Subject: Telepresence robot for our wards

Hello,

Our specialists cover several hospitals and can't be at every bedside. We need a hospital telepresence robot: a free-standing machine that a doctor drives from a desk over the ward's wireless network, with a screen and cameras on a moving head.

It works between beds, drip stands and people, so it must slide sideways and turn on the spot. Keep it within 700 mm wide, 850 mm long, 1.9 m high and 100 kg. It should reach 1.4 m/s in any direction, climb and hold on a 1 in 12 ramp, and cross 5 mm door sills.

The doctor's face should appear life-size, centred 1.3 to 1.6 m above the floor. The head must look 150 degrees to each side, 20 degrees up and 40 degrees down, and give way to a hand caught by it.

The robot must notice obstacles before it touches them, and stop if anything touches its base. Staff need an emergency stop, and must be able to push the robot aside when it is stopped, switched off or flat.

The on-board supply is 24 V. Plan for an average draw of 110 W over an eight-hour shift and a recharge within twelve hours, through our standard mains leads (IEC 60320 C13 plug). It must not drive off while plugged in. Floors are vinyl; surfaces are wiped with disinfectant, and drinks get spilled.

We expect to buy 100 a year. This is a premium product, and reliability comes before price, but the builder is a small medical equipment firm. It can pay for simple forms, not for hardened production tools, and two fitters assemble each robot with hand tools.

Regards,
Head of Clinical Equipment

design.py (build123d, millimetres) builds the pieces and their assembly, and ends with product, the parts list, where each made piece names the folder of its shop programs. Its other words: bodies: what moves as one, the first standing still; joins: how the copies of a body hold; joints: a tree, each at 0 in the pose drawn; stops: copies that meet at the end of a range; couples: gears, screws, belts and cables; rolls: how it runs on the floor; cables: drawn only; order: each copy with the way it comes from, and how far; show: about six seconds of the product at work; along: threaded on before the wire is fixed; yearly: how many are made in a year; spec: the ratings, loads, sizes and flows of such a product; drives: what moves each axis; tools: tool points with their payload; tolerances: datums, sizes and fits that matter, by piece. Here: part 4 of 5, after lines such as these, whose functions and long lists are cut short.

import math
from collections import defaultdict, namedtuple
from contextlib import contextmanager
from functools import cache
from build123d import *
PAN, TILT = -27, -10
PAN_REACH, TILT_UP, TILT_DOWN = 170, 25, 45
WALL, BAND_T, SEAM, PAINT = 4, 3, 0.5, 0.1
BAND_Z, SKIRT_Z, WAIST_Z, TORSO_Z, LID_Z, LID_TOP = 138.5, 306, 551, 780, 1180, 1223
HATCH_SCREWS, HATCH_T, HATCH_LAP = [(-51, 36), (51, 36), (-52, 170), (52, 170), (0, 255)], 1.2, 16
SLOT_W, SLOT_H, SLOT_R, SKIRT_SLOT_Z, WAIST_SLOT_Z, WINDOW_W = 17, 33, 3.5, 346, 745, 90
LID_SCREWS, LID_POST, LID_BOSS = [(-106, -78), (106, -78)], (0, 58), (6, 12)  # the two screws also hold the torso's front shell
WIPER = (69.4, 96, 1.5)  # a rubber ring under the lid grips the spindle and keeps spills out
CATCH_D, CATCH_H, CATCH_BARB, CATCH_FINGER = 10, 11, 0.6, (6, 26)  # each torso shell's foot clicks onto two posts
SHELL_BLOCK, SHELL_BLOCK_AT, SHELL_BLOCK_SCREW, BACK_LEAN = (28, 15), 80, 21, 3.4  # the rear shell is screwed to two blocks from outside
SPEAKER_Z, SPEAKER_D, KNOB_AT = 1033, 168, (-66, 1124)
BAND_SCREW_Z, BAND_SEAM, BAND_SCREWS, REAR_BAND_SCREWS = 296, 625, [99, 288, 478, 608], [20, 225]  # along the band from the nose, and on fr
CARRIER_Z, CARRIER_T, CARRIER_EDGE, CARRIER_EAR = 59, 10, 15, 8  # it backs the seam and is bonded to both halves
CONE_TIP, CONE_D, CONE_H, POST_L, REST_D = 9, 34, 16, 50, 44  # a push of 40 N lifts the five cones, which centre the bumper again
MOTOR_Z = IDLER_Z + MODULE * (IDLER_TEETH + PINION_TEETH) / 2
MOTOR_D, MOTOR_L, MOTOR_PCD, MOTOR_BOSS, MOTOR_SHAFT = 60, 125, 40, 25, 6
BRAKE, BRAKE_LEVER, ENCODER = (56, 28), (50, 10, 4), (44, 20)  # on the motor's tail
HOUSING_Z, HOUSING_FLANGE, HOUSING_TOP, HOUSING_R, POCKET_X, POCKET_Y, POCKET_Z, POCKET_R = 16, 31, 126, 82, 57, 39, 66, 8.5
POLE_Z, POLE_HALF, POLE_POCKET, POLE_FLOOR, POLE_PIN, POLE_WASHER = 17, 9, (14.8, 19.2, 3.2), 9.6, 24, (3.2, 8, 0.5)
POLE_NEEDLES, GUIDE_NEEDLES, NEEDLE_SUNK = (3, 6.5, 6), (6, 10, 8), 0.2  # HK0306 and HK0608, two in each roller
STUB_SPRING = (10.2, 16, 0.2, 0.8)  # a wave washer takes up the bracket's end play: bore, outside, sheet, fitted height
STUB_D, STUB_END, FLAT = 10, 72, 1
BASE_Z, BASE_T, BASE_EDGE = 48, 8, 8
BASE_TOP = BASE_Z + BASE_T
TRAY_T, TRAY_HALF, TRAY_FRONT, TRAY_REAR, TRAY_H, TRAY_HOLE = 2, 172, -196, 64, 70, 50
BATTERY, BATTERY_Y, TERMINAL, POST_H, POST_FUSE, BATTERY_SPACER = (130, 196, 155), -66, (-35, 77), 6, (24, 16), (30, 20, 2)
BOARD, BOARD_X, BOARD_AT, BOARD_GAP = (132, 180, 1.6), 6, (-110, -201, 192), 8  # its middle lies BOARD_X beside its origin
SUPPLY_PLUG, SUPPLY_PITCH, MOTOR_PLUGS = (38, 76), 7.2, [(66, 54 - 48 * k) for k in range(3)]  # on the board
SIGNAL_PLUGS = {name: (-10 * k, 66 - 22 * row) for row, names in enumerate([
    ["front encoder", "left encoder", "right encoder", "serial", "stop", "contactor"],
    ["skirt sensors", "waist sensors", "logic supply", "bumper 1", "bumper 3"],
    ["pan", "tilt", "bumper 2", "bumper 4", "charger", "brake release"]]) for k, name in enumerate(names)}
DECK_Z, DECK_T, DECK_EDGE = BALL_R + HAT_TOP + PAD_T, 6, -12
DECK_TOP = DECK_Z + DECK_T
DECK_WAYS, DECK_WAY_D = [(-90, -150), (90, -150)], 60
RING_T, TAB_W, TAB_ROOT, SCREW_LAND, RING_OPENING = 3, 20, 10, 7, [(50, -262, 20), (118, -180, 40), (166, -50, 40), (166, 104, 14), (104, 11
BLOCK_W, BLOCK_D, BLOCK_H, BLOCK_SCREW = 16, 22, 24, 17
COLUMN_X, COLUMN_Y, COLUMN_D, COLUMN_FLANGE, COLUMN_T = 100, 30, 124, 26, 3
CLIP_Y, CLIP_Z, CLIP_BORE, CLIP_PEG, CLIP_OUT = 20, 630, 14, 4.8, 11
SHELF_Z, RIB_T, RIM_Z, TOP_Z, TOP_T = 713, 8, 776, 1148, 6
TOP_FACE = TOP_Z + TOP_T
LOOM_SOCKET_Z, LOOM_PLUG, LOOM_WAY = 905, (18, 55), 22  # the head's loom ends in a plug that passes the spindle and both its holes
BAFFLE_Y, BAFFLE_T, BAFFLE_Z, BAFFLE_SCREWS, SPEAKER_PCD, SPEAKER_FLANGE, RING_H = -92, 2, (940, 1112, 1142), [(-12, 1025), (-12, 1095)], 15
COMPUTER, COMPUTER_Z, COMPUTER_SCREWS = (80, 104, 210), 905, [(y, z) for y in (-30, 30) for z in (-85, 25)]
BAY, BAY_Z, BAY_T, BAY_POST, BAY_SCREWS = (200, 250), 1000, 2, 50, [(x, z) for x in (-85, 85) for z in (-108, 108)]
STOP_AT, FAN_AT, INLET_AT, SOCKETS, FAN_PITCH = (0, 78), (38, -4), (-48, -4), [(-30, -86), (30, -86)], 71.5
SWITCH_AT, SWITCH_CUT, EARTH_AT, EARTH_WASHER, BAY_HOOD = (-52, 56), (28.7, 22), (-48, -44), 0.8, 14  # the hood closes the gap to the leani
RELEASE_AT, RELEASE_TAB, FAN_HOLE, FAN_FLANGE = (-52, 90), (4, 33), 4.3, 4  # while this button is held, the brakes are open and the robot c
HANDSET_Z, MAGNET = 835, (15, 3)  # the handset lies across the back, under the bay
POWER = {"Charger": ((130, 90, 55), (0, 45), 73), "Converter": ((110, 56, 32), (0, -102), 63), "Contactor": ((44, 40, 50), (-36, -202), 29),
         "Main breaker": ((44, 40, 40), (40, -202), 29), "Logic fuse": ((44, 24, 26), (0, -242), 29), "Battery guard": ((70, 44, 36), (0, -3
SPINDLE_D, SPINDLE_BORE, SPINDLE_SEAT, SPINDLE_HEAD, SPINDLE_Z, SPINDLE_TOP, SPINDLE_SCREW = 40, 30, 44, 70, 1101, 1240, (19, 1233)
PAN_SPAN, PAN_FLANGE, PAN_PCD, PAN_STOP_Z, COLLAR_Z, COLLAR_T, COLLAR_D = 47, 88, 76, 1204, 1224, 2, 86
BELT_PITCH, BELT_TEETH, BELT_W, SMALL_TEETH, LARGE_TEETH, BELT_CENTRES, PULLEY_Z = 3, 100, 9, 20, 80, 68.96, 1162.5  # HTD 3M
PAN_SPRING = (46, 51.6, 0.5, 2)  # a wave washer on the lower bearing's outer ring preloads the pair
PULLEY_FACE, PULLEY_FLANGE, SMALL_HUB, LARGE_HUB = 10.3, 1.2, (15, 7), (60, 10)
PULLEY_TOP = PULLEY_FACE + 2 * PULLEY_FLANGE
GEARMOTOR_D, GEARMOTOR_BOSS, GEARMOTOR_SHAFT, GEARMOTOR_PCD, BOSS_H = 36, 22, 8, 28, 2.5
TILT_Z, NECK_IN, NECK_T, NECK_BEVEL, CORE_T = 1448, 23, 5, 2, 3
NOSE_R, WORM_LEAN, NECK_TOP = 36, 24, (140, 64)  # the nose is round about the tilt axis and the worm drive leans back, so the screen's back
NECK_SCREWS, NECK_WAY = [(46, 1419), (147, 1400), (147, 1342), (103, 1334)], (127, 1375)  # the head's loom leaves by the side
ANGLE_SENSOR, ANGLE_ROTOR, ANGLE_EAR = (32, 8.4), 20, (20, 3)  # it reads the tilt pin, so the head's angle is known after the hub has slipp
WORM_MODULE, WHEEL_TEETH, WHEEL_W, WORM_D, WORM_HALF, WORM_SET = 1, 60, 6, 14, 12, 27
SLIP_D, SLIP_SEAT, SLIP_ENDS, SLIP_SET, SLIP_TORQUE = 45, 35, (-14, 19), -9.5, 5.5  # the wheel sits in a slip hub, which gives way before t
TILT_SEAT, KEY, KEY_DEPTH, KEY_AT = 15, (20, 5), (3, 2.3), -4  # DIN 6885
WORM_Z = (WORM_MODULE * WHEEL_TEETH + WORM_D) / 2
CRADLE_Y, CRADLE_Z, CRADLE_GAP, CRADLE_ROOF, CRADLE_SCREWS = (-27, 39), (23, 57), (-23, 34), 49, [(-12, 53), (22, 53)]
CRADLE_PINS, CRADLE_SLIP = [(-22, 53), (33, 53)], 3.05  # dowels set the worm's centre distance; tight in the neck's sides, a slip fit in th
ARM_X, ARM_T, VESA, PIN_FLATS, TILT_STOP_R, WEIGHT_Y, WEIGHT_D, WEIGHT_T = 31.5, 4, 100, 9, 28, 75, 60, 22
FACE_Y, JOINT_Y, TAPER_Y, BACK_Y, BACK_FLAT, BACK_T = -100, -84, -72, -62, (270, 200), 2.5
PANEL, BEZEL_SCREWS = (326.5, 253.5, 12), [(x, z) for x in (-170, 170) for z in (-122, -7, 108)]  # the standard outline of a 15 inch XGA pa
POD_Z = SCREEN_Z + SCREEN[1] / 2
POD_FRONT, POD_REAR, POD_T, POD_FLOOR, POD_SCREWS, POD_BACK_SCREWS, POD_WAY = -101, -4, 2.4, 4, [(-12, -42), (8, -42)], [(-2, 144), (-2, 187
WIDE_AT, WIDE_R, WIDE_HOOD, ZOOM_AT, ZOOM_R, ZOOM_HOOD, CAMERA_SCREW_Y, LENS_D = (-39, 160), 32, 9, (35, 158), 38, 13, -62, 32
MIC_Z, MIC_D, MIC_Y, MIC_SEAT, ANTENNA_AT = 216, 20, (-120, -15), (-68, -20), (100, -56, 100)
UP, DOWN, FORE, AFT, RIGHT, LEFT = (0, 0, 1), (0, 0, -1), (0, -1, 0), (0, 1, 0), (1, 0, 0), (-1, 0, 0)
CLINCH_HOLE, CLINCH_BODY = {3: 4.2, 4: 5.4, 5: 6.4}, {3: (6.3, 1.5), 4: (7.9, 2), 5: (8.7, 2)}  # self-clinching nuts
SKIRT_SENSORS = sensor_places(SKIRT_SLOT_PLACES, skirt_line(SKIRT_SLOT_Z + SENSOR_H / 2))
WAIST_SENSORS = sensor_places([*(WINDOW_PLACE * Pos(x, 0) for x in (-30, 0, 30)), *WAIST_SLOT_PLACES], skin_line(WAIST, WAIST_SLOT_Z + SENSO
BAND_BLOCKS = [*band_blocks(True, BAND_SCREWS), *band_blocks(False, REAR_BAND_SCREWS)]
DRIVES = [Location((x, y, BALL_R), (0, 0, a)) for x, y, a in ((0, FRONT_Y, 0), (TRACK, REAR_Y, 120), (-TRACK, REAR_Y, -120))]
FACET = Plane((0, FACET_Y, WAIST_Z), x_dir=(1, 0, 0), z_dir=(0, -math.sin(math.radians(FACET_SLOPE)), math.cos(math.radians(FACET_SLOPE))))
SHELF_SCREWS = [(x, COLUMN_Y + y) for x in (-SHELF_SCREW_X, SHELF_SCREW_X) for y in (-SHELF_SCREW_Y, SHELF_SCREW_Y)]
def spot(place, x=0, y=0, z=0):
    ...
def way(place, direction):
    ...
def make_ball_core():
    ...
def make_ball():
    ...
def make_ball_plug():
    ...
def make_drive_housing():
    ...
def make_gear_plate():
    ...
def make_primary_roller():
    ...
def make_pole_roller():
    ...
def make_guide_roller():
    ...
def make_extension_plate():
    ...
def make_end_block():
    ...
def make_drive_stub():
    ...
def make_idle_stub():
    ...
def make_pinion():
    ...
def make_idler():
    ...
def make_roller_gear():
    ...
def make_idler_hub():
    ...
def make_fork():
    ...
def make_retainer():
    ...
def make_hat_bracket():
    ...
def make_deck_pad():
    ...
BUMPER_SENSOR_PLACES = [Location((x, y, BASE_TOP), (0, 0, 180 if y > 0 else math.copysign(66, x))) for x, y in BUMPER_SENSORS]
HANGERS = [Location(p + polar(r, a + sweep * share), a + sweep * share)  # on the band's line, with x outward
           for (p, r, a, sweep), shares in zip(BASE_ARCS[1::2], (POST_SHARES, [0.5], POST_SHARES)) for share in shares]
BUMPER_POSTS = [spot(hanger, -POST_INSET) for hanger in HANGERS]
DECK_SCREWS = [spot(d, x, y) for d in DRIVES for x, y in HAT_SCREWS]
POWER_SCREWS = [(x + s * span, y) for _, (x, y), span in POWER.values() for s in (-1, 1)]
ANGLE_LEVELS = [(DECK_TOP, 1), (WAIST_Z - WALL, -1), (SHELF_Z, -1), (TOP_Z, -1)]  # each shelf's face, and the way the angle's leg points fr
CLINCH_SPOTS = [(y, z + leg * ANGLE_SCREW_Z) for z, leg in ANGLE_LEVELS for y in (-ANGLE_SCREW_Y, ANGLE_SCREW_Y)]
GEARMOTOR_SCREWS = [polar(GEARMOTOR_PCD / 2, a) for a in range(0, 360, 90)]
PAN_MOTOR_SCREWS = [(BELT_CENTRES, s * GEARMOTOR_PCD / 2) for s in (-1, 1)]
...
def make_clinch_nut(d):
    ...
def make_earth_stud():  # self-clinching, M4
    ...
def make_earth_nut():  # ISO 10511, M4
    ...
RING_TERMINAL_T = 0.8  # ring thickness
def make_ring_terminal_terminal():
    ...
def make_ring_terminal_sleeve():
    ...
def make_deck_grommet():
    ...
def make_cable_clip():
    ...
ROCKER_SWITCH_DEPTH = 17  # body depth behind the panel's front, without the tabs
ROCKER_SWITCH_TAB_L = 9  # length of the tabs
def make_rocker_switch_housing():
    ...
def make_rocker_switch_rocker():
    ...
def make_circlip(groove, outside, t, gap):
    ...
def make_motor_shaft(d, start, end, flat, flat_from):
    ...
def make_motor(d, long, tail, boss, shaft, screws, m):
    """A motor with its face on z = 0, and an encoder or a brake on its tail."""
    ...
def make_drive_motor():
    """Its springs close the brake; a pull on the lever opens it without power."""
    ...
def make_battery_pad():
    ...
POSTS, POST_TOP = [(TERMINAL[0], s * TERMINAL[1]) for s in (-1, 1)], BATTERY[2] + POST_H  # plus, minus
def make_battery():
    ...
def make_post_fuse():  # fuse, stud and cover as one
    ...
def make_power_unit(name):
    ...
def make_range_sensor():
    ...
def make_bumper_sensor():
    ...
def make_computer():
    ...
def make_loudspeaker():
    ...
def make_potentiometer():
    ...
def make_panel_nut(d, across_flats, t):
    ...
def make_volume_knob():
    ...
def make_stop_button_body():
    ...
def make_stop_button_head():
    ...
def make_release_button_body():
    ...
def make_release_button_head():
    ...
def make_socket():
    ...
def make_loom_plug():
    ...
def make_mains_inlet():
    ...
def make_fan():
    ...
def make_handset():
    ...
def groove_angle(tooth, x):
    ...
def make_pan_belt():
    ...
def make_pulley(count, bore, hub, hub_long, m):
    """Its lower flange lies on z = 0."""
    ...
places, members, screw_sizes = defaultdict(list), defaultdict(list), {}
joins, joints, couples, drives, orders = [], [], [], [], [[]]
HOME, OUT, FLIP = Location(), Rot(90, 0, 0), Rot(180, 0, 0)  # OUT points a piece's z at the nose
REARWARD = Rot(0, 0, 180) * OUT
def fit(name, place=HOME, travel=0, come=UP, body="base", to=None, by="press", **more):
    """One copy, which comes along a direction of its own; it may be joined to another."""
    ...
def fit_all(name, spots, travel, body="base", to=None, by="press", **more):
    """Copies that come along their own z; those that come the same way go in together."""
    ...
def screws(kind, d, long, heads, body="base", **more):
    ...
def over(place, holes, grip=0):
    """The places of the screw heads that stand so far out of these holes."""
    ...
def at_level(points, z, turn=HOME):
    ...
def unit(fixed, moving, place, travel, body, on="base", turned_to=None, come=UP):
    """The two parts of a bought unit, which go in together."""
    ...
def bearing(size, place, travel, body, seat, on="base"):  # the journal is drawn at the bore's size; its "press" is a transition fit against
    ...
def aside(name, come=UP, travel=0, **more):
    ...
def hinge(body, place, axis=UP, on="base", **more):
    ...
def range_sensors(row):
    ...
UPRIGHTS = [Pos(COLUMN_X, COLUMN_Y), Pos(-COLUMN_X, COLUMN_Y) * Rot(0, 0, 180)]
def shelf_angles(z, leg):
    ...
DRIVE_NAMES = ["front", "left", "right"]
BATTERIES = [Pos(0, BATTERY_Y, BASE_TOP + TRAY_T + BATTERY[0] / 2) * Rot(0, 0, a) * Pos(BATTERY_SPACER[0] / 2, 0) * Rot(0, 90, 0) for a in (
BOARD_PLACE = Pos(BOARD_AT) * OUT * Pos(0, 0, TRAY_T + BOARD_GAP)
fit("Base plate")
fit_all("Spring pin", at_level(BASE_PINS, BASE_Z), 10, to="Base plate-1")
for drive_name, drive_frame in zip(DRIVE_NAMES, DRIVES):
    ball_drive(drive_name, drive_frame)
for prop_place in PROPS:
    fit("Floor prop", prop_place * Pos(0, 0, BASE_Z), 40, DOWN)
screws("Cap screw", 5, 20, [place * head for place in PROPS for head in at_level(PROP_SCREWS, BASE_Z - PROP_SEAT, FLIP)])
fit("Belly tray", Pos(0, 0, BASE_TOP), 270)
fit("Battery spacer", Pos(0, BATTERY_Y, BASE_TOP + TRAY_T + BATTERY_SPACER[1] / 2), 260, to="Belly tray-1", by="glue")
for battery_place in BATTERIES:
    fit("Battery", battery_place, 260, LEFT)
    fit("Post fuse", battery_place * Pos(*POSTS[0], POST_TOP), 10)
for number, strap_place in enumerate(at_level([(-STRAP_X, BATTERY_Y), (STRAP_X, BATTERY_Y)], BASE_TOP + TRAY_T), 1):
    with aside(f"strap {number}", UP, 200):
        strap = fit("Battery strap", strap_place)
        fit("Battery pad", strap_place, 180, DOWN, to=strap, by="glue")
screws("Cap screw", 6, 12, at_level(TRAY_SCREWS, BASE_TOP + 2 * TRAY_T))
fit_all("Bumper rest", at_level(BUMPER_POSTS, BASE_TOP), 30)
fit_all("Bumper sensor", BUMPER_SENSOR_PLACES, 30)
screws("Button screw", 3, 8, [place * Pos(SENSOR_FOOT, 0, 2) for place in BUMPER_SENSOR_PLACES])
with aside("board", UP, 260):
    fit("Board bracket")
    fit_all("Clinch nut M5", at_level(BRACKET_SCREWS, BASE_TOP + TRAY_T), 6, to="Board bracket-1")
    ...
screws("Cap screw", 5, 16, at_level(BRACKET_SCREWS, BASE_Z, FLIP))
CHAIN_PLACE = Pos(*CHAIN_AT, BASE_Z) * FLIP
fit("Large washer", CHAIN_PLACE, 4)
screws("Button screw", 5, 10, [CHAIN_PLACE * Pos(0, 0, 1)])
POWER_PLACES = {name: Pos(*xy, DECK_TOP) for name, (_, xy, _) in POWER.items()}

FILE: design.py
with aside("deck", UP, 40):
    fit("Deck")
    for pad_place in at_level(DECK_SCREWS, DECK_Z):
        fit("Deck pad", pad_place, 8, DOWN, to="Deck-1")
    for block_place in BAND_BLOCKS:
        fit("Cover block", block_place, 10, DOWN)
    screws("Cap screw", 4, 30, [place * Pos(0, BLOCK_SCREW, -BLOCK_H) * FLIP for place in BAND_BLOCKS])
    fit_all("Deck grommet", at_level(DECK_WAYS, DECK_TOP), 12, to="Deck-1", by="snap")
    for power_name, power_place in POWER_PLACES.items():
        fit(power_name, power_place, 60)
    screws("Cap screw", 4, 8, at_level(POWER_SCREWS, DECK_TOP + 3))
    for number, upright_place in enumerate(UPRIGHTS, 1):
        with aside(f"upright {number}", UP, 70):
            web = fit("Upright", upright_place)
            fit_all("Clinch nut M5", [upright_place * Pos(-COLUMN_T, y, z) * Rot(0, -90, 0) for y, z in CLINCH_SPOTS], 6, to=web)
            hand = 3 - 2 * number
            fit_all("Clinch nut M4", [Pos(hand * (COLUMN_X - COLUMN_T), y, z) * Rot(0, -hand * 90, 0) for y, z in BAFFLE_SCREWS], 6, to=web)
            fit_all("Clinch nut M5", [Pos(x, COLUMN_Y + COLUMN_D / 2 - COLUMN_T, BAY_Z + z) * OUT for x, z in BAY_SCREWS if x * hand > 0], 6, to=web)
            fit_all("Cable clip", [upright_place * Pos(-COLUMN_T, y, CLIP_Z) * Rot(0, -90, 0) for y in (-CLIP_Y, CLIP_Y)], 10, to=web, by="snap")
    shelf_angles(*ANGLE_LEVELS[0])
    screws("Cap screw", 5, 12, at_level(SHELF_SCREWS, DECK_Z, FLIP))
with aside("sensor ring", UP, TOP_Z - DECK_Z):
    fit("Sensor ring")
    range_sensors(SKIRT_SENSORS)
screws("Cap screw", 5, 20, at_level(DECK_SCREWS, DECK_TOP + RING_T))
with aside("bumper", UP, TOP_Z):
    fit("Bumper upper")
    fit("Bumper carrier", HOME, 30, DOWN, to="Bumper upper-1", by="glue")
    fit("Bumper buffer", HOME, 30, DOWN, to="Bumper carrier-1", by="glue")
    fit("Bumper lower", HOME, 30, DOWN, to="Bumper carrier-1", by="glue")
for hanger in HANGERS:  # each comes in over the bumper's rim
    fit("Bumper arm", hanger * Pos(0, 0, HANGER_Z), path=[way(hanger, move) for move in ((0, 0, 4), (-24, 0, 0), (0, 0, 70), (140, 0, 0))])
screws("Sunk screw", 5, 16, over(HOME, CARRIER_HOLES))
for post_piece, post_z in (("Centring cone", CONE_Z), ("Bumper spring", CONE_Z + CONE_H), ("Shoulder screw 8x50", BASE_TOP)):
    for hanger, post_place in zip(HANGERS, at_level(BUMPER_POSTS, post_z)):
        fit(post_piece, post_place, path=[way(hanger, move) for move in ((0, 0, 152 - post_z), (100, 0, 0))])
fit("Rear band", HOME, 240)
fit("Front band", HOME, 240)
screws("Button screw", 4, 12, [place * Pos(0, -BAND_T - 0.04, BAND_SCREW_Z - DECK_Z) * OUT for place in BAND_BLOCKS])
shelf_angles(*ANGLE_LEVELS[1])
fit("Skirt", HOME, TOP_Z - SKIRT_Z + 10)
screws("Button screw", 5, 10, at_level(SHELF_SCREWS, WAIST_Z + PAINT))
fit("Nose hatch", FACET.offset(PAINT).location, 20)
screws("Tapping screw", 2.9, 6.5, [FACET.location * Pos(x, -s, PAINT + HATCH_T) for x, s in HATCH_SCREWS])
shelf_angles(*ANGLE_LEVELS[2])
with aside("waist shelf", UP, TOP_Z - SHELF_Z + 10):
    fit("Waist shelf")
    range_sensors(WAIST_SENSORS)
fit_all("Standoff M5x60", at_level(SHELF_SCREWS, SHELF_Z + RING_T), 12)
with aside("waist", UP, TOP_Z - WAIST_Z + 10):
    fit("Waist")
    fit("Waist window", pane_place(), 10, to="Waist-1", by="glue")
    fit("Waist rim", HOME, 20, to="Waist-1", by="glue")
catch_posts = fit_all("Catch post", at_level(SHELF_SCREWS, RIM_Z + RIB_T), 10)
screws("Cap screw", 5, 30, at_level(SHELF_SCREWS, RIM_Z + RIB_T + CATCH_H))

# ---- Torso
COMPUTER_PLACE = Pos(COLUMN_T - COLUMN_X, COLUMN_Y, COMPUTER_Z)
SPEAKER_PLACE, KNOB_PLACE = (Pos(x, BAFFLE_Y, z) * OUT for x, z in ((0, SPEAKER_Z), KNOB_AT))
fit("Computer", COMPUTER_PLACE, path=[[40, 0, 0], [0, -160, 0]])
screws("Button screw", 4, 10, [COMPUTER_PLACE * Pos(-COLUMN_T, y, z) * Rot(0, -90, 0) for y, z in COMPUTER_SCREWS])
LOOM_SOCKET = UPRIGHTS[0] * Pos(-COLUMN_T, 0, LOOM_SOCKET_Z) * Rot(0, -90, 0)
fit("Loom socket", LOOM_SOCKET, 20)
fit("Socket nut", LOOM_SOCKET * Pos(0, 0, -COLUMN_T) * FLIP, 20)
fit("Loom plug", LOOM_SOCKET, 12)
with aside("speaker", FORE, 100):
    fit("Speaker baffle")
    fit("Loudspeaker", SPEAKER_PLACE, 60)
    fit("Speaker ring", SPEAKER_PLACE * Pos(0, 0, SPEAKER_FLANGE), 10)
    screws("Cap screw", 4, 16, [SPEAKER_PLACE * head for head in at_level(SPEAKER_SCREWS, -BAFFLE_T, FLIP)])
    fit("Speaker grille", SPEAKER_PLACE * Pos(0, 0, SPEAKER_FLANGE + RING_H - 2), 10, to="Speaker ring-1", by="glue")
    fit("Volume potentiometer", KNOB_PLACE * Pos(0, 0, -BAFFLE_T), 34, DOWN)
    fit("Potentiometer nut", KNOB_PLACE, 32)
screws("Button screw", 4, 8, [Pos(s * (COLUMN_X + BAFFLE_T), y, z) * Rot(0, s * 90, 0) for s in (-1, 1) for y, z in BAFFLE_SCREWS])
shelf_angles(*ANGLE_LEVELS[3])

PAN_PLACE, PULLEY_FOOT = Rot(0, 0, PAN), PULLEY_Z - PULLEY_FACE / 2 - PULLEY_FLANGE
PAN_MOTOR_PLACE, SMALL_TURN = Pos(BELT_CENTRES, 0, TOP_Z), Rot(0, 0, groove_angle(24, BELT_CENTRES))
LARGE_PULLEY, SMALL_PULLEY = Pos(0, 0, PULLEY_FOOT) * Rot(0, 0, groove_angle(70, 0)), Pos(BELT_CENTRES, 0, PULLEY_FOOT) * SMALL_TURN
with aside("pan drive", UP, 130):
    fit("Top plate")
    for block_place in SHELL_BLOCKS:
        fit("Shell block", block_place, 10, DOWN)
    screws("Cap screw", 4, 20, [place * Pos(0, SHELL_BLOCK_SCREW, -SHELL_BLOCK[1]) * FLIP for place in SHELL_BLOCKS])
    with aside("pan housing", DOWN, 20):
        fit("Pan housing")
        pan_rings = [bearing("6808", Pos(0, 0, TOP_FACE), 10, "pan", "Pan housing-1")]
    screws("Cap screw", 4, 12, over(HOME, PAN_HOUSING_HOLES))
    pan_motor = unit("Pan motor", "Pan motor shaft", PAN_MOTOR_PLACE, 34, "pan motor", turned_to=PAN_MOTOR_PLACE * SMALL_TURN, come=DOWN)
    screws("Button screw", 3, 12, at_level(PAN_MOTOR_SCREWS, TOP_FACE))
    with aside("spindle", UP, 60):
        fit("Pan spindle", PAN_PLACE, body="pan")
        fit("Dowel 6x40", over(PAN_PLACE, SPINDLE_HOLES[-1:], -16)[0], 20, body="pan", to="Pan spindle-1")
        fit("Pan pulley", LARGE_PULLEY, 84, DOWN, "pan")
        screws("Set screw", 5, 8, [LARGE_PULLEY * Pos(SPINDLE_SEAT / 2 + 8, 0, PULLEY_TOP + LARGE_HUB[1] / 2) * Rot(0, 90, 0)], "pan")
    fit("Pan wave washer", Pos(0, 0, PAN_SHOULDER - PAN_SPRING[3]), 20, DOWN)
    pan_rings.append(unit("Bearing 6808 outer ring", "Bearing 6808 inner ring", Pos(0, 0, PAN_FOOT) * FLIP, 16, "pan")[1])
    joins.extend([ring, "Pan spindle-1", "press"] for ring in pan_rings)
    fit("Circlip", Pos(0, 0, CIRCLIP_Z), 10, DOWN, "pan", "Pan spindle-1", "snap")
    fit("Motor pulley", SMALL_PULLEY, 30, body="pan motor")
    screws("Set screw", 3, 4, [SMALL_PULLEY * Pos(GEARMOTOR_SHAFT / 2 - FLAT + 4, 0, PULLEY_TOP + SMALL_HUB[1] / 2) * Rot(0, 90, 0)], "pan motor")
    fit("Pan belt", Pos(0, 0, PULLEY_Z), in_place="wound")  # an endless belt: it is slipped over the pulleys, and tensioned by sliding the motor
screws("Cap screw", 5, 12, at_level(SHELF_SCREWS, TOP_FACE))
hinge("pan", PAN_PLACE, range=[-PAN_REACH - PAN, PAN_REACH - PAN])
hinge("pan motor", PAN_MOTOR_PLACE)
couples.append({"follows": "pan motor", "drive": "pan", "between": ["Motor pulley-1", "Pan pulley-1"], "belt": "Pan belt-1"})
drives.append({"joint": "pan", "by": pan_motor, "rated": 3, "peak": 6, "speed": 90})

# Either shell slides off with the lid and the head in place, once its two screws are out; the waist and then the skirt can be lifted 100 mm off the deck.
for half, come, posts in (("front", FORE, catch_posts[::2]), ("rear", AFT, catch_posts[1::2])):
    with aside(f"torso {half}", come, 200):
        shell = fit(f"Torso {half}")
        for rib_name in (f"Lower {half} rib", f"Upper {half} rib"):
            fit(rib_name, HOME, 200, tuple(-v for v in come), to=shell, by="glue")
    joins.extend([f"Lower {half} rib-1", post, "snap"] for post in posts)
screws("Button screw", 4, 12, [place * OUT for place in SHELL_SCREWS])
fit("Volume knob", KNOB_PLACE * Pos(0, 0, 13), 20, to="Volume potentiometer-1")
fit("Handset cradle", HOME, 30, way(HANDSET_PLACE, FORE), to="Torso rear-1", by="glue")
fit("Magnet", HANDSET_PLACE * OUT * Pos(0, 0, -MAGNET[1]), 10, to="Handset cradle-1", by="glue")
with aside("handset", way(HANDSET_PLACE, FORE), 30):
    fit("Handset", HANDSET_PLACE)
    fit("Magnet", HANDSET_PLACE * OUT, 10, DOWN, to="Handset-1", by="glue")
joins.append(["Magnet-2", "Magnet-1", "magnet"])

BAY_PLACE = Pos(0, COLUMN_Y + COLUMN_D / 2 + BAY_POST, BAY_Z) * REARWARD
EARTH_PLACE = BAY_PLACE * Pos(*EARTH_AT) * FLIP * Rot(0, 0, 90)
fit_all("Standoff M5x50", [BAY_PLACE * place for place in at_level(BAY_SCREWS, -BAY_POST)], 12)
with aside("bay", AFT, 80):
    fit("Bay panel", BAY_PLACE)
    fit_all("Clinch nut M3", [BAY_PLACE * place for place in at_level(INLET_SCREWS, 0, FLIP)], 6, to="Bay panel-1")
    fit("Earth stud", EARTH_PLACE * Pos(0, 0, -BAY_T), 14, DOWN, to="Bay panel-1")
    fit("Earth washer", EARTH_PLACE, 14)
    unit("Ring terminal terminal", "Ring terminal sleeve", EARTH_PLACE * Pos(0, 0, EARTH_WASHER), 14, "base")
    fit("Earth nut", EARTH_PLACE * Pos(0, 0, EARTH_WASHER + RING_TERMINAL_T), 14)
    unit("Rocker switch housing", "Rocker switch rocker", BAY_PLACE * Pos(*SWITCH_AT, BAY_T), 30, "base")
    joins.append(["Rocker switch housing-1", "Bay panel-1", "snap"])
    fit("Fan", BAY_PLACE * Pos(*FAN_AT), 10, DOWN)
    screws("Button screw", 4, 12, [BAY_PLACE * head for head in at_level(FAN_SCREWS, BAY_T)])
    for fan_x, fan_y in FAN_SCREWS:
        fit("Fan nut", BAY_PLACE * Pos(fan_x, fan_y, -FAN_FLANGE) * FLIP, path=[way(BAY_PLACE, (0, 0, -8)), way(BAY_PLACE, (math.copysign(10, fan_x - FAN_AT[0]), 0, 0))])
    unit("Release button", "Release button head", BAY_PLACE * Pos(*RELEASE_AT, BAY_T), 40, "base")
    fit("Socket nut", BAY_PLACE * Pos(*RELEASE_AT) * FLIP, 36)
    fit("Mains inlet", BAY_PLACE * Pos(*INLET_AT, BAY_T), 34)
    screws("Button screw", 3, 8, over(BAY_PLACE, BAY_HOLES[:2], 3))
    unit("Stop button", "Stop button head", BAY_PLACE * Pos(*STOP_AT, BAY_T), 50, "base")
    fit("Stop button nut", BAY_PLACE * Pos(*STOP_AT) * FLIP, 50)
    fit_all("Instrument socket", [BAY_PLACE * place for place in at_level(SOCKETS, BAY_T)], 20)
    fit_all("Socket nut", [BAY_PLACE * place for place in at_level(SOCKETS, 0, FLIP)], 20)
screws("Button screw", 5, 10, [BAY_PLACE * head for head in at_level(BAY_SCREWS, BAY_T)])
fit("Standoff M5x65", Pos(*LID_POST, TOP_FACE), 12)
fit("Pan stop buffer", Pos(*LID_POST, PAN_STOP_Z - 8), 30, to="Standoff M5x65-1")
with aside("lid", UP, 90):
    fit("Lid")
    for boss_place in at_level(LID_SCREWS, TOP_FACE + RIB_T):
        fit("Lid boss", boss_place, 45, DOWN, to="Lid-1", by="glue")
    fit("Spindle wiper", Pos(0, 0, LID_TOP - WALL - GLUE - WIPER[2]), 45, DOWN, to="Lid-1", by="glue")
screws("Sunk screw", 5, 80, over(HOME, LID_HOLES[:2]))
screws("Sunk screw", 5, 12, over(HOME, LID_HOLES[2:]))
fit("Dust collar", PAN_PLACE * Pos(0, 0, COLLAR_Z), 20, body="pan")

# ---- Neck and head
NECK_PLACE, TILT_AXIS = PAN_PLACE * Plane.YZ.location, PAN_PLACE * Pos(0, 0, TILT_Z)
HEAD = TILT_AXIS * Rot(TILT, 0, 0)
CRADLE_PLACE, ANGLE_PLACE = TILT_AXIS * Rot(-WORM_LEAN, 0, 0), TILT_AXIS * Pos(-NECK_IN, 0) * Rot(0, 90, 0)
WORM_PLACE, TILT_MOTOR_PLACE = CRADLE_PLACE * Pos(0, 0, WORM_Z) * Rot(-90, 0, 0) * Rot(0, 0, 90 + (TILT + WORM_LEAN) * WHEEL_TEETH), CRADLE_PLACE * Pos(0, CRADLE_Y[1], WORM_Z) * OUT


def neck_side(s):
    """A side plate with its bearing and stop pin; returns the bearing's inner ring."""
    inner_face = Rot(0, -s * 90, 0) * Pos(0, 0, -NECK_IN)
    side = fit(NECK_SIDES[s], NECK_PLACE * Rot(0, 90 - 90 * s, 0) * Pos(0, 0, NECK_IN), body="pan")
    fit("Dowel 5x12", TILT_AXIS * Pos(0, TILT_STOP.X, TILT_STOP.Y) * inner_face * FLIP, 14, body="pan", to=side)
    return bearing("F6901", TILT_AXIS * inner_face, 10, "tilt", side, "pan")


def side_screws(kind, d, long, points, s):
    screws(kind, d, long, [PAN_PLACE * Pos(s * (NECK_IN + NECK_T), y, z) * Rot(0, s * 90, 0) for y, z in points], "pan")


with aside("neck", UP, 30):
    tilt_rings = [neck_side(-1), unit("Angle sensor", "Angle sensor rotor", ANGLE_PLACE, 10, "tilt", "pan")[1]]
    screws("Button screw", 3, 8, [ANGLE_PLACE * Pos(z, y, ANGLE_EAR[1]) for y, z in ANGLE_SCREWS], "pan")
    fit("Loom grommet", NECK_PLACE * Pos(*NECK_WAY, -NECK_IN - NECK_T) * FLIP, 10, body="pan", to="Neck sensor side-1", by="snap")
    with aside("tilt shaft", way(HEAD, RIGHT), 20):
        shaft = HEAD * Rot(0, 90, 0)
        fit("Tilt pin", shaft, body="tilt")
        fit("Parallel key", shaft * KEY_PLANE.location, 6, body="tilt")
        fit("Slip hub", shaft, 52, body="tilt")
        screws("Set screw", 4, 12, [shaft * Pos(KEY_PLANE.origin.X + KEY[1] + 12, 0, SLIP_SET) * Rot(0, 90, 0)], "tilt")
        fit("Worm wheel", shaft, 42, body="tilt")
        fit("Slip hub nut", shaft * Pos(0, 0, WHEEL_W / 2), 36, body="tilt")
    with aside("worm drive", way(CRADLE_PLACE, UP), 40):
        fit("Worm cradle", CRADLE_PLACE, body="pan")
        worm_ring = bearing("F626", CRADLE_PLACE * Pos(0, CRADLE_GAP[0], WORM_Z) * Rot(-90, 0, 0), 10, "worm", "Worm cradle-1", "pan")
        fit("Worm", WORM_PLACE, 72, body="worm", to=worm_ring)
        fit("E-clip", WORM_PLACE * Pos(0, 0, WORM_CLIP - 0.7), 10, AFT, "worm", "Worm-1", "snap")
        fit("Shim ring", WORM_PLACE * Pos(0, 0, WORM_END), 10, body="worm")
        fit("Thrust bearing", TILT_MOTOR_PLACE * Pos(0, 0, BOSS_H), 10, DOWN, "pan")  # cage and washers as one ring
        tilt_motor = unit("Tilt motor", "Tilt motor shaft", TILT_MOTOR_PLACE, 24, "worm", "pan", WORM_PLACE * Pos(0, 0, CRADLE_Y[1]) * FLIP, DOWN)
        screws("Cap screw", 3, 10, [TILT_MOTOR_PLACE * Pos(x, 0, CRADLE_Y[1] - CRADLE_GAP[1]) for x in (-GEARMOTOR_PCD / 2, GEARMOTOR_PCD / 2)], "pan")
        screws("Set screw", 4, 5, over(WORM_PLACE, WORM_HOLES[1:]), "worm")
    fit("Neck core", NECK_PLACE, 64, body="pan")
    with aside("neck side", way(HEAD, RIGHT), 20):
        tilt_rings.append(neck_side(1))
    joins.extend([ring, "Tilt pin-1", "press"] for ring in tilt_rings)
    for hand, side_name in NECK_SIDES.items():
        fit_all("Dowel 3x12", [CRADLE_PLACE * Pos(hand * (NECK_IN + NECK_T - 12), y, z) * Rot(0, hand * 90, 0) for y, z in CRADLE_PINS], 14, "pan", f"{side_name}-1")
        side_screws("Button screw", 4, 12, NECK_BOLTS, hand)
        side_screws("Tapping screw", 3.5, 16, NECK_SCREWS, hand)
for hand in (-1, 1):
    side_screws("Button screw", 5, 12, [(y, SPINDLE_SCREW[1]) for y in (-SPINDLE_SCREW[0], SPINDLE_SCREW[0])], hand)
ARMS = [HEAD, HEAD * Rot(0, 180, 0)]
for number, arm_place in enumerate(ARMS, 1):
    outside = arm_place * Pos(ARM_X + ARM_T, 0) * Rot(0, 90, 0)
    with aside(f"arm {number}", way(arm_place, RIGHT), 10):
        fit("Screen arm", arm_place, body="tilt")
        fit("Counterweight", outside * Pos(0, WEIGHT_Y), 10, body="tilt")
        screws("Button screw", 5, 12, [outside * Pos(0, WEIGHT_Y, -ARM_T) * FLIP], "tilt")
    fit("Large washer", outside, 4, body="tilt")
    screws("Button screw", 5, 10, [outside * Pos(0, 0, 1)], "tilt")
CAMERAS = {"Wide camera": HEAD * Pos(WIDE_AT[0], 0, WIDE_AT[1]), "Zoom camera": HEAD * Pos(ZOOM_AT[0], 0, ZOOM_AT[1])}
with aside("head", way(HEAD, FORE), 30):
    fit("Screen back", HEAD, body="tilt")
    fit_all("Antenna", [HEAD * Rot(0, 0, a) * Pos(ANTENNA_AT[0], s * ANTENNA_AT[1], ANTENNA_AT[2]) for a, s in ((0, 1), (180, -1))], 12, "tilt")
    fit_all("Antenna nut", [place * Pos(0, 0, -BACK_T) * FLIP for place in places["Antenna"]], 0, "tilt", path=[way(HEAD, (0, 0, -8)), way(HEAD, (0, -40, 0))])
    fit("Loom grommet", HEAD * Pos(LOOM_X, BACK_Y, 0) * REARWARD, 10, body="tilt", to="Screen back-1", by="snap")
    fit("Display", HEAD, 40, FORE, "tilt")
    with aside("bezel", way(HEAD, FORE), 20):
        fit("Screen bezel", HEAD, body="tilt")
        fit("Panel gasket", HEAD, 16, AFT, "tilt", "Screen bezel-1", "glue")
    screws("Tapping screw", 2.9, 13, [HEAD * Pos(x, BEZEL_SEAT, z) * REARWARD for x, z in BEZEL_SCREWS], "tilt")
    with aside("camera pod", way(HEAD, UP), 20):
        fit("Camera pod", HEAD, body="tilt")
        for camera_name, camera_place in CAMERAS.items():
            fit(camera_name, camera_place, 110, AFT, "tilt")
        screws("Sunk screw", 4, 10, [HEAD * Pos(x, CAMERA_SCREW_Y, POD_Z) * FLIP for x, _ in (WIDE_AT, ZOOM_AT)], "tilt")
        fit("Pod back", HEAD, 10, AFT, "tilt")
        screws("Tapping screw", 2.9, 13, [HEAD * Pos(x, POD_REAR + 5, z) * REARWARD for x, z in POD_BACK_SCREWS], "tilt")
        fit("Lens ring", HEAD * Pos(WIDE_AT[0], RING_SEAT, WIDE_AT[1]) * OUT, 10, body="tilt", to="Camera pod-1", by="glue")
        fit("Microphone", HEAD * Pos(0, MIC_Y[1], MIC_Z) * OUT, 70, body="tilt", to="Camera pod-1", by="glue")
        fit("Windscreen", HEAD * Pos(0, MIC_Y[0], MIC_Z) * OUT, 46, body="tilt", to="Microphone-1")
    screws("Tapping screw", 3.5, 16, [HEAD * head for head in at_level(POD_SCREWS, POD_SEAT, FLIP)], "tilt")
screws("Cap screw", 4, 12, [HEAD * Pos(x, BACK_Y + ARM_T, z) * REARWARD for x, z in VESA_SCREWS], "tilt")
hinge("tilt", HEAD, RIGHT, "pan", range=[-TILT_UP - TILT, TILT_DOWN - TILT])
hinge("worm", WORM_PLACE, on="pan")
couples.append({"follows": "worm", "drive": "tilt", "ratio": WHEEL_TEETH, "between": ["Worm-1", "Worm wheel-1"]})
drives.append({"joint": "tilt", "by": tilt_motor, "rated": 5, "peak": SLIP_TORQUE, "speed": 60})


# ======== Cables
# The plugs, crimps and cable ties are left off, and leads of several cores are one cable each
cables = []


def cable(d, colour, *route):
    """Straight runs through the route's corners, joined by bends; a corner on a moving body is (body, point)."""
    owners, corners = zip(*((p[0], Vector(p[1])) if isinstance(tuple(p)[0], str) else ("base", Vector(p)) for p in route))
    runs = [(q - p).normalized() for p, q in zip(corners, corners[1:])]
    marks = [(owners[0], corners[0], runs[0])]
    for owner, corner, u, v in zip(owners[1:], corners[1:], runs, runs[1:]):
        back = 3.6 * d * math.tan(math.radians(u.get_angle(v)) / 2)
        marks += [(owner, corner - u * back, u), (owner, corner + v * back, v)] if back > 0.5 else [(owner, corner, v)]
    marks.append((owners[-1], corners[-1], runs[-1]))
    cables.append({"d": d, "finish": f"{colour} rubber", "through": [[owner, [round(c, 2) for c in p], [round(c, 4) for c in u]] for owner, p, u in marks]})


def slack(owner, place, point, direction):
    """Makes the last two cables one, by a free loop through that point."""
    cables[-2]["through"] += [[owner, [round(c, 2) for c in spot(place, *point)], [round(c, 4) for c in way(place, Vector(direction).normalized())]], *cables.pop()["through"]]


def rise(p, z):
    return [Vector(p), Vector(Vector(p).X, Vector(p).Y, z)]


def drop(p, z):
    return rise(p, z)[::-1]


def from_board(plug, tier=None):
    """Out of a plug and up to the gap under the deck; the lower a plug, the further out its lead runs."""
    tier = (66 - plug[1]) // 22 if tier is None else tier
    return [spot(BOARD_PLACE, *plug, BOARD[2]), *rise(spot(BOARD_PLACE, *plug, 25 + 7 * tier), DECK_Z - 19 + 5 * tier)]


def through_deck(plug, dx, dy, z):
    route = from_board(SIGNAL_PLUGS[plug])
    return [*route, *rise((DECK_WAYS[0][0] + dx, DECK_WAYS[0][1] + dy, route[-1].Z), z)]


def terminal(name, x, y=0, post=5):
    return spot(POWER_PLACES[name], x, y, POWER[name][0][2] + post)


def on(body, place, *points):
    return [(body, spot(place, *p)) for p in points]


def clipped(side, rear, dx, dy):
    """Up the column through one of its four clips."""
    return rise((side * (COLUMN_X - COLUMN_T - CLIP_OUT) + dx, COLUMN_Y + rear * CLIP_Y + dy, 520), CLIP_Z + 50)


def from_post(battery, plus, z):
    """Up from a battery's minus post, or from the fuse on its plus post."""
    x, y = POSTS[not plus]
    return rise(spot(battery, x - POST_FUSE[0] / 2, y, POST_TOP + POST_FUSE[1] / 2) if plus else spot(battery, x - 7, y, POST_TOP - 2), z)


LOOM, COMPUTER_FOOT, COMPUTER_TOP = DECK_TOP + 85, COMPUTER_Z - COMPUTER[2] / 2, COMPUTER_Z + COMPUTER[2] / 2
cable(5, "yellow", *from_post(BATTERIES[0], True, 230), *from_post(BATTERIES[1], False, 230)[::-1])
cable(5, "red", *from_post(BATTERIES[1], True, 256), *rise((*DECK_WAYS[1], 256), LOOM), *drop(terminal("Main breaker", 12), LOOM))
cable(5, "red", *rise(terminal("Main breaker", -12), LOOM), *drop(terminal("Contactor", 12), LOOM))
cable(5, "red", *from_board((SUPPLY_PLUG[0] - SUPPLY_PITCH / 2, SUPPLY_PLUG[1]), 0), *rise((-72, -152, DECK_Z - 19), LOOM), *drop(terminal("Contactor", -12), LOOM))
cable(5, "black", *from_post(BATTERIES[0], False, 256), (-60, -150, 256), (-60, -185, DECK_Z - 19), *from_board((SUPPLY_PLUG[0] + SUPPLY_PITCH / 2, SUPPLY_PLUG[1]), 0)[::-1])
cable(3, "black", *(p + Vector(0, 4) for p in from_post(BATTERIES[0], False, 264)), *rise((-98, -130, 264), LOOM - 24), *drop(terminal("Converter", -12), LOOM - 24))
cable(5, "red", *rise(terminal("Main breaker", -12, -3), LOOM - 10), *drop(terminal("Logic fuse", 12), LOOM - 10))
cable(3, "black", *rise(terminal("Charger", -12), LOOM), *drop(terminal("Converter", -12, 3), LOOM))

cable(3, "red", *rise(terminal("Charger", 12), LOOM + 12), *drop(terminal("Logic fuse", -12, 3), LOOM + 12))
for lead_end, lead_x, lead_z in ((terminal("Logic fuse", -12, -3), -1, LOOM + 22), (terminal("Battery guard", 12), 1, LOOM + 2)):
    cable(3, "red", *rise(lead_end, lead_z), *clipped(1, 1, 4.2 * lead_x, -2.6), *(spot(BAY_PLACE, SWITCH_AT[0] + 5 - 5 * lead_x, SWITCH_AT[1], z) for z in (-100, BAY_T - ROCKER_SWITCH_DEPTH - ROCKER_SWITCH_TAB_L)))
cable(3, "red", *rise(terminal("Battery guard", -12), LOOM - 14), *drop(terminal("Converter", 12, 3), LOOM - 14))
cable(2, "black", *rise(terminal("Battery guard", -28, -12, 0), LOOM - 30), *drop(terminal("Converter", -12, -3), LOOM - 30))
RELEASE_TABS = [(RELEASE_AT[0] + s * RELEASE_TAB[0], RELEASE_AT[1], BAY_T - RELEASE_TAB[1]) for s in (-1, 1)]
cable(3, "red", *(spot(BAY_PLACE, SWITCH_AT[0] + 10, SWITCH_AT[1] + 3, z) for z in (BAY_T - ROCKER_SWITCH_DEPTH - ROCKER_SWITCH_TAB_L, -45)), spot(BAY_PLACE, *RELEASE_TABS[1][:2], -45), spot(BAY_PLACE, *RELEASE_TABS[1]))
cable(3, "yellow", *through_deck("brake release", -8, 8, LOOM + 40), (66, 14, LOOM + 40), *clipped(1, 1, 5.2, 1.2), spot(BAY_PLACE, *RELEASE_TABS[0][:2], -100), spot(BAY_PLACE, *RELEASE_TABS[0]))
cable(3, "grey", *(spot(CHAIN_PLACE, 0, -y, z) for y, z in ((6, 1.5), (18, 1.5), (40, BASE_Z - 1.5), (70, BASE_Z - 1.5))))  # the drag chain
cable(7, "black", spot(BAY_PLACE, *INLET_AT, BAY_T - 30), spot(BAY_PLACE, *INLET_AT, -70), *clipped(1, 1, 0, 3.2)[::-1], *drop(terminal("Charger", 50, 10, 0), LOOM + 30))
cable(2.5, "green", *(spot(BAY_PLACE, INLET_AT[0], INLET_AT[1] - 14, z) for z in (BAY_T - 30, -42)), *(spot(EARTH_PLACE, x, 0, z) for x, z in ((32, 42), (32, 2.8), (11.8, 2.8))))
cable(5, "red", *rise(terminal("Converter", 40, 0, 0), LOOM + 10), *rise(clipped(-1, -1, 3, 0)[0], COMPUTER_FOOT))
cable(4, "red", *through_deck("logic supply", 8, 14, LOOM - 10), *drop(terminal("Converter", 12, -3), LOOM - 10))
cable(4, "grey", *through_deck("serial", -16, 4, LOOM + 10), (-52, -36, 470), *rise(clipped(-1, -1, -3, 0)[0], COMPUTER_FOOT))
cable(4, "yellow", *through_deck("contactor", -16, -10, LOOM + 20), *drop(terminal("Contactor", -12, 14, 0), LOOM + 20))
cable(3, "yellow", *through_deck("charger", 6, -16, LOOM + 30), *drop(terminal("Charger", -45, -20, 0), LOOM + 30))
cable(4, "yellow", *through_deck("stop", -5, -16, LOOM + 50), (60, 20, LOOM + 50), *clipped(1, 1, 0, -4.4), spot(BAY_PLACE, *STOP_AT, -80), spot(BAY_PLACE, *STOP_AT, BAY_T - 47))

FRONT_MOTOR = DRIVES[0] * Pos(0, MOTOR_L - POCKET_Y, MOTOR_Z)  # the motor's tail; the brake and the encoder stand behind it
cable(7, "red", *(spot(BOARD_PLACE, *MOTOR_PLUGS[0], z) for z in (BOARD[2], 51)), spot(FRONT_MOTOR, -17, -18, -25))
cable(4, "black", *from_board(SIGNAL_PLUGS["front encoder"]), *(spot(FRONT_MOTOR, x, BRAKE[1] + ENCODER[1] / 2, z) for x, z in ((-60, 21), (-21, 7))))
for rear in (1, 2):
    tail, outward = DRIVES[rear] * Pos(0, MOTOR_L - POCKET_Y, MOTOR_Z), 3 - 2 * rear
    lead, lane = [spot(BOARD_PLACE, *MOTOR_PLUGS[rear], z) for z in (BOARD[2], 27)], 26 + 6 * outward  # round the board's edge, and back under the deck
    cable(7, "red", *lead, (lane, lead[1].Y, lead[1].Z), *rise((lane, -182, lead[1].Z), 298), (outward * 11, -100, 298), (outward * 11, 40, 298), spot(tail, -outward * 80, -17), spot(tail, -outward * MOTOR_D / 2, -17))
    cable(4, "black", *from_board(SIGNAL_PLUGS[f"{DRIVE_NAMES[rear]} encoder"]), (outward * 4, -170, 288), (outward * 4, 30, 288), *(spot(tail, 0, BRAKE[1] + y) for y in (50, ENCODER[1])))
for number, sensor_place in enumerate(BUMPER_SENSOR_PLACES, 1):
    lead = from_board(SIGNAL_PLUGS[f"bumper {number}"])
    cable(3, "black", *lead, (lead[-1].X, -190, lead[-1].Z), *([(0, -170, lead[-1].Z), (0, 150, lead[-1].Z)] if sensor_place.position.Y > 0 else []),
          *drop(spot(sensor_place, 0, 0, CARRIER_Z + CARRIER_T - BASE_TOP), lead[-1].Z))


def sensor_loom(row, feed, corner):
    """The sensors are chained side to side, from the back round the nose."""
    chain, side = sorted(row, key=lambda s: (s.orientation.Z + 180) % 360), (TAB_W - 1) / 2
    cable(2.5, "black", *feed, spot(chain[0], -side - 12, 14), spot(chain[0], -side - 12, -7), spot(chain[0], -side, -7))
    for a, b in zip(chain, chain[1:]):
        far = (b.position - a.position).length > 100
        cable(2.5, "black", spot(a, side, -7), *([spot(a, side + corner, -7), spot(b, -side - corner, -7)] if far else []), spot(b, -side, -7))
        if not far:
            for mark, place in zip(cables[-1]["through"], (a, b)):
                mark[2] = list(way(place, RIGHT))


sensor_loom(SKIRT_SENSORS, [*through_deck("skirt sensors", -4, 18, LOOM), (-24, 150, LOOM), (-24, 185, SKIRT_SLOT_Z)], 30)
sensor_loom(WAIST_SENSORS, [*through_deck("waist sensors", 4, 4, LOOM + 20), (-58, -30, 465), *rise(clipped(-1, 1, 0, 0)[0], WAIST_SLOT_Z)], 20)

cable(5, "yellow", *through_deck("pan", 10, -5, LOOM + 30), *clipped(1, -1, 4.2, 0), *drop(spot(PAN_MOTOR_PLACE, 0, 0, -110.5), 800))
NECK_FLOOR, TILT_ENCODER = SPINDLE_TOP + 5.5, CRADLE_Y[1] + 90
cable(5, "yellow", *through_deck("tilt", -5, -3, LOOM + 10), (-24, -60, LOOM + 30), *rise((spot(PAN_PLACE, -7.5).X, spot(PAN_PLACE, -7.5).Y, 560), 1040),
      *on("pan", PAN_PLACE, (-7.5, 0, 1130), (-7.5, -6, 1200), (-7.5, -6, NECK_FLOOR), (-7.5, 52, NECK_FLOOR), (-7.5, 116, 1296)), *on("pan", CRADLE_PLACE, (0, TILT_ENCODER, -5), (0, TILT_ENCODER, WORM_Z - 16)))
cable(2.5, "black", *on("pan", TILT_AXIS, (-19, 14, -8), (-19, 26, -15), (-20.5, 70, -18)), *on("pan", CRADLE_PLACE, (-20.5, TILT_ENCODER - 14, WORM_Z), (-16, TILT_ENCODER, WORM_Z)))
cable(8, "black", spot(LOOM_SOCKET, 0, 0, -16), spot(LOOM_SOCKET, 0, 0, -48), *((x, -60, LOOM_SOCKET_Z) for x in (145, -57)), (-57, COLUMN_Y - COMPUTER[1] / 2, LOOM_SOCKET_Z))
LOOM_CLIP, LOOM_AXIS = clipped(1, -1, -2.6, 0)[1], spot(PAN_PLACE, 3)
cable(8, "black", spot(LOOM_SOCKET, 0, 0, LOOM_PLUG[1]), *rise(spot(LOOM_SOCKET, 0, 0, LOOM_PLUG[1] + 30), 820), *rise(LOOM_CLIP, 470), *rise((LOOM_AXIS.X, LOOM_AXIS.Y, 470), 1095),
      *on("pan", PAN_PLACE, (3, 0, 1130), (0, -10, 1195), (0, -10, NECK_FLOOR), (2, 52, NECK_FLOOR), (10, NECK_WAY[0], 1304), (10, *NECK_WAY), (-NECK_IN - NECK_T - 2, *NECK_WAY)))
cable(8, "black", *on("tilt", HEAD, (LOOM_X, BACK_Y + 2, 0), (LOOM_X, JOINT_Y, 0)))
slack("pan", TILT_AXIS, (LOOM_X, 60, -33), (-5, -18, 10))  # 255 mm of loom sweep round the counterweight and past the tilt axis, and bend to no less than R 80 at any tilt
for lane, end in ((-3.5, [(-6, -62, 158), (WIDE_AT[0] + 17, -62, 158)]), (3.5, [(2, -62, 158), (ZOOM_AT[0] - 17, -62, 158)]),
                  (0, [(-2, -60, 168), (-2, 18, 168), (0, 18, MIC_Z), (0, MIC_Y[1], MIC_Z)])):
    cable(3, "black", *on("tilt", HEAD, (POD_WAY[0] + lane, -79, 68), (POD_WAY[0] + lane, -79, 112), (POD_WAY[0] + lane, POD_WAY[1], 128), *end))
for hand in (-1, 1):
    aerial_x, aerial_y, aerial_z = hand * ANTENNA_AT[0], *ANTENNA_AT[1:]
    cable(2, "black", *on("tilt", HEAD, (aerial_x - 3 * hand, -79, 68), (aerial_x, -79, aerial_z - 18), (aerial_x, aerial_y, aerial_z - 18), (aerial_x, aerial_y, aerial_z - 8)))
cable(4, "black", *rise((-24, -2, COMPUTER_TOP), SPEAKER_Z), spot(SPEAKER_PLACE, -24, 0, -52))
cable(3, "black", *rise((KNOB_AT[0], 0, COMPUTER_TOP), KNOB_AT[1]), spot(KNOB_PLACE, 0, 0, -BAFFLE_T - 8.5))
cable(3, "red", *rise((-FAN_AT[0], 70, COMPUTER_TOP), BAY_Z + 53), *drop(spot(BAY_PLACE, FAN_AT[0], FAN_AT[1] + 40, -12), BAY_Z + 53))
cable(4, "grey", spot(BAY_PLACE, *SOCKETS[0], BAY_T - 16), spot(BAY_PLACE, *SOCKETS[0], -66), spot(COMPUTER_PLACE, COMPUTER[0], 46, BAY_Z + SOCKETS[0][1] - COMPUTER_Z))
cable(4, "grey", spot(BAY_PLACE, *SOCKETS[1], BAY_T - 16), spot(BAY_PLACE, *SOCKETS[1], -60))
cable(3, "black", *(spot(HANDSET_PLACE, 0, -7, z) for z in (90, 112)), spot(BAY_PLACE, 112, SOCKETS[1][1], 22), spot(BAY_PLACE, *SOCKETS[1], 22), spot(BAY_PLACE, *SOCKETS[1], 0))


def copies(name, piece):
    return [place * piece for place in places[name]]


if __name__ == "__main__":
    assembly = Compound(children=[
        *copies("Base plate", make_base_plate()),  # Base plate
        *copies("Spring pin", make_spring_pin()),  # Spring pin
        *copies("Fork", make_fork()),  # Fork
        *copies("Guide roller", make_guide_roller()),  # Guide roller
        *copies("Needle bearing HK0608", make_needle_bearing(*GUIDE_NEEDLES)),  # Needle bearing HK0608
        *copies("Dowel 6x35", make_dowel(6, 35)),  # Dowel 6x35
        *copies("Drive housing", make_drive_housing()),  # Drive housing
        *copies("Dowel 4x16", make_dowel(4, 16)),  # Dowel 4x16
        *copies("Bearing F6900 outer ring", make_outer_ring("F6900")),  # Bearing F6900 outer ring
        *copies("Bearing F6900 inner ring", make_inner_ring("F6900")),  # Bearing F6900 inner ring
        *copies("Primary roller", make_primary_roller()),  # Primary roller
        *copies("Bearing F6801 outer ring", make_outer_ring("F6801")),  # Bearing F6801 outer ring
        *copies("Bearing F6801 inner ring", make_inner_ring("F6801")),  # Bearing F6801 inner ring
        *copies("Extension plate", make_extension_plate()),  # Extension plate
        *copies("Pole roller", make_pole_roller()),  # Pole roller
        *copies("Needle bearing HK0306", make_needle_bearing(*POLE_NEEDLES)),  # Needle bearing HK0306
        *copies("Thrust washer", make_ring(*POLE_WASHER)),  # Thrust washer
        *copies("Dowel 3x24", make_dowel(POLE_NEEDLES[0], POLE_PIN)),  # Dowel 3x24
        *copies("End block", make_end_block()),  # End block
        *copies("Drive stub", make_drive_stub()),  # Drive stub
        *copies("Idle stub", make_idle_stub()),  # Idle stub
        *copies("Stub wave washer", make_wave_washer(*STUB_SPRING)),  # Stub wave washer
        *copies("Gear plate", make_gear_plate()),  # Gear plate
        *copies("Drive motor", make_drive_motor()),  # Drive motor
        *copies("Drive motor shaft", make_motor_shaft(MOTOR_SHAFT, -19.5, 32.5, 0.5, 15)),  # Drive motor shaft
        *copies("Pinion", make_pinion()),  # Pinion
        *copies("Roller gear", make_roller_gear()),  # Roller gear
        *copies("Idler", make_idler()),  # Idler
        *copies("Idler hub", make_idler_hub()),  # Idler hub
        *copies("Shoulder screw 8x20", make_shoulder_screw(20)),  # Shoulder screw 8x20
        *copies("Hat bracket", make_hat_bracket()),  # Hat bracket
        *copies("Clinch nut M5", make_clinch_nut(5)),  # Clinch nut M5
        *copies("Ball core", make_ball_core()),  # Ball core
        *copies("Ball", make_ball()),  # Ball
        *copies("Ball plug", make_ball_plug()),  # Ball plug
        *copies("Retainer", make_retainer()),  # Retainer
        *copies("Floor prop", make_floor_prop()),  # Floor prop
        *copies("Belly tray", make_belly_tray()),  # Belly tray
        *copies("Battery spacer", make_battery_spacer()),  # Battery spacer
        *copies("Battery", make_battery()),  # Battery
        *copies("Post fuse", make_post_fuse()),  # Post fuse
        *copies("Battery strap", make_battery_strap()),  # Battery strap
        *copies("Battery pad", make_battery_pad()),  # Battery pad
        *copies("Bumper rest", make_bumper_rest()),  # Bumper rest
        *copies("Bumper sensor", make_bumper_sensor()),  # Bumper sensor
        *copies("Bumper upper", make_bumper_upper()),  # Bumper upper
        *copies("Bumper carrier", make_bumper_carrier()),  # Bumper carrier
        *copies("Bumper buffer", make_bumper_buffer()),  # Bumper buffer
        *copies("Bumper lower", make_bumper_lower()),  # Bumper lower
        *copies("Bumper arm", make_bumper_arm()),  # Bumper arm
        *copies("Centring cone", make_centring_cone()),  # Centring cone
        *copies("Bumper spring", make_bumper_spring()),  # Bumper spring
        *copies("Shoulder screw 8x50", make_shoulder_screw(POST_L)),  # Shoulder screw 8x50
        *copies("Board bracket", make_board_bracket()),  # Board bracket
        *copies("Clinch standoff", make_ring(3, CLINCH_HOLE[3], TRAY_T + BOARD_GAP)),  # Clinch standoff
        *copies("Motion board", make_motion_board()),  # Motion board
        *copies("Deck pad", make_deck_pad()),  # Deck pad
        *copies("Deck", make_deck()),  # Deck
        *copies("Cover block", make_cover_block()),  # Cover block
        *copies("Deck grommet", make_deck_grommet()),  # Deck grommet
        *copies("Charger", make_power_unit("Charger")),  # Charger
        *copies("Converter", make_power_unit("Converter")),  # Converter
        *copies("Contactor", make_power_unit("Contactor")),  # Contactor
        *copies("Main breaker", make_power_unit("Main breaker")),  # Main breaker
        *copies("Logic fuse", make_power_unit("Logic fuse")),  # Logic fuse
        *copies("Battery guard", make_power_unit("Battery guard")),  # Battery guard
        *copies("Upright", make_upright()),  # Upright
        *copies("Clinch nut M4", make_clinch_nut(4)),  # Clinch nut M4
        *copies("Cable clip", make_cable_clip()),  # Cable clip
        *copies("Shelf angle", make_shelf_angle()),  # Shelf angle
        *copies("Sensor ring", make_sensor_ring()),  # Sensor ring
        *copies("Range sensor", make_range_sensor()),  # Range sensor
        *copies("Rear band", make_rear_band()),  # Rear band
        *copies("Front band", make_front_band()),  # Front band
        *copies("Skirt", make_skirt()),  # Skirt
        *copies("Nose hatch", make_nose_hatch()),  # Nose hatch
        *copies("Waist shelf", make_waist_shelf()),  # Waist shelf
        *copies("Standoff M5x60", make_standoff(60)),  # Standoff M5x60
        *copies("Waist", make_waist()),  # Waist
        *copies("Waist window", make_waist_window()),  # Waist window
        *copies("Waist rim", make_waist_rim()),  # Waist rim
        *copies("Catch post", make_catch_post()),  # Catch post
        *copies("Computer", make_computer()),  # Computer
        *copies("Loom socket", make_socket()),  # Loom socket
        *copies("Loom plug", make_loom_plug()),  # Loom plug
        *copies("Speaker baffle", make_speaker_baffle()),  # Speaker baffle
        *copies("Loudspeaker", make_loudspeaker()),  # Loudspeaker
        *copies("Speaker ring", make_speaker_ring()),  # Speaker ring
        *copies("Speaker grille", make_speaker_grille()),  # Speaker grille
        *copies("Volume potentiometer", make_potentiometer()),  # Volume potentiometer
        *copies("Potentiometer nut", make_panel_nut(7, 10, 2)),  # Potentiometer nut
        *copies("Top plate", make_top_plate()),  # Top plate
        *copies("Shell block", make_shell_block()),  # Shell block
        *copies("Pan housing", make_pan_housing()),  # Pan housing
        *copies("Pan wave washer", make_wave_washer(*PAN_SPRING)),  # Pan wave washer
        *copies("Bearing 6808 outer ring", make_outer_ring("6808")),  # Bearing 6808 outer ring
        *copies("Bearing 6808 inner ring", make_inner_ring("6808")),  # Bearing 6808 inner ring
        *copies("Pan motor", make_motor(GEARMOTOR_D, 96.5, (32, 14), GEARMOTOR_BOSS, GEARMOTOR_SHAFT, GEARMOTOR_SCREWS, 3)),  # Pan motor
        *copies("Pan motor shaft", make_motor_shaft(GEARMOTOR_SHAFT, -19.5, 28, FLAT, 13)),  # Pan motor shaft
        *copies("Pan spindle", make_pan_spindle()),  # Pan spindle
        *copies("Dowel 6x40", make_dowel(6, 40)),  # Dowel 6x40
        *copies("Pan pulley", make_pulley(LARGE_TEETH, SPINDLE_SEAT, *LARGE_HUB, 5)),  # Pan pulley
        *copies("Circlip", make_circlip(CIRCLIP_GROOVE, 46, CIRCLIP_T, 4)),  # Circlip
        *copies("Motor pulley", make_pulley(SMALL_TEETH, GEARMOTOR_SHAFT, *SMALL_HUB, 3)),  # Motor pulley
        *copies("Pan belt", make_pan_belt()),  # Pan belt
        *copies("Torso front", make_torso_front()),  # Torso front
        *copies("Lower front rib", make_lower_front_rib()),  # Lower front rib
        *copies("Upper front rib", make_upper_front_rib()),  # Upper front rib
        *copies("Torso rear", make_torso_rear()),  # Torso rear
        *copies("Lower rear rib", make_lower_rear_rib()),  # Lower rear rib
        *copies("Upper rear rib", make_upper_rear_rib()),  # Upper rear rib
        *copies("Volume knob", make_volume_knob()),  # Volume knob
        *copies("Handset cradle", make_handset_cradle()),  # Handset cradle
        *copies("Magnet", make_magnet()),  # Magnet
        *copies("Handset", make_handset()),  # Handset
        *copies("Standoff M5x50", make_standoff(50)),  # Standoff M5x50
        *copies("Bay panel", make_bay_panel()),  # Bay panel
        *copies("Clinch nut M3", make_clinch_nut(3)),  # Clinch nut M3
        *copies("Earth stud", make_earth_stud()),  # Earth stud
        *copies("Earth washer", make_ring(4.3, 8, EARTH_WASHER)),  # Earth washer
        *copies("Ring terminal terminal", make_ring_terminal_terminal()),  # Ring terminal terminal
        *copies("Ring terminal sleeve", make_ring_terminal_sleeve()),  # Ring terminal sleeve
        *copies("Earth nut", make_earth_nut()),  # Earth nut
        *copies("Rocker switch housing", make_rocker_switch_housing()),  # Rocker switch housing
        *copies("Rocker switch rocker", make_rocker_switch_rocker()),  # Rocker switch rocker
        *copies("Fan", make_fan()),  # Fan
        *copies("Fan nut", make_panel_nut(4, 7, 3.2)),  # Fan nut
        *copies("Release button", make_release_button_body()),  # Release button
        *copies("Release button head", make_release_button_head()),  # Release button head
        *copies("Mains inlet", make_mains_inlet()),  # Mains inlet
        *copies("Stop button", make_stop_button_body()),  # Stop button
        *copies("Stop button head", make_stop_button_head()),  # Stop button head
        *copies("Stop button nut", make_panel_nut(22, 27, 6)),  # Stop button nut
        *copies("Instrument socket", make_socket()),  # Instrument socket
        *copies("Socket nut", make_panel_nut(16, 19, 3)),  # Socket nut
        *copies("Standoff M5x65", make_standoff(65)),  # Standoff M5x65
        *copies("Pan stop buffer", make_ring(8, 14, 16)),  # Pan stop buffer
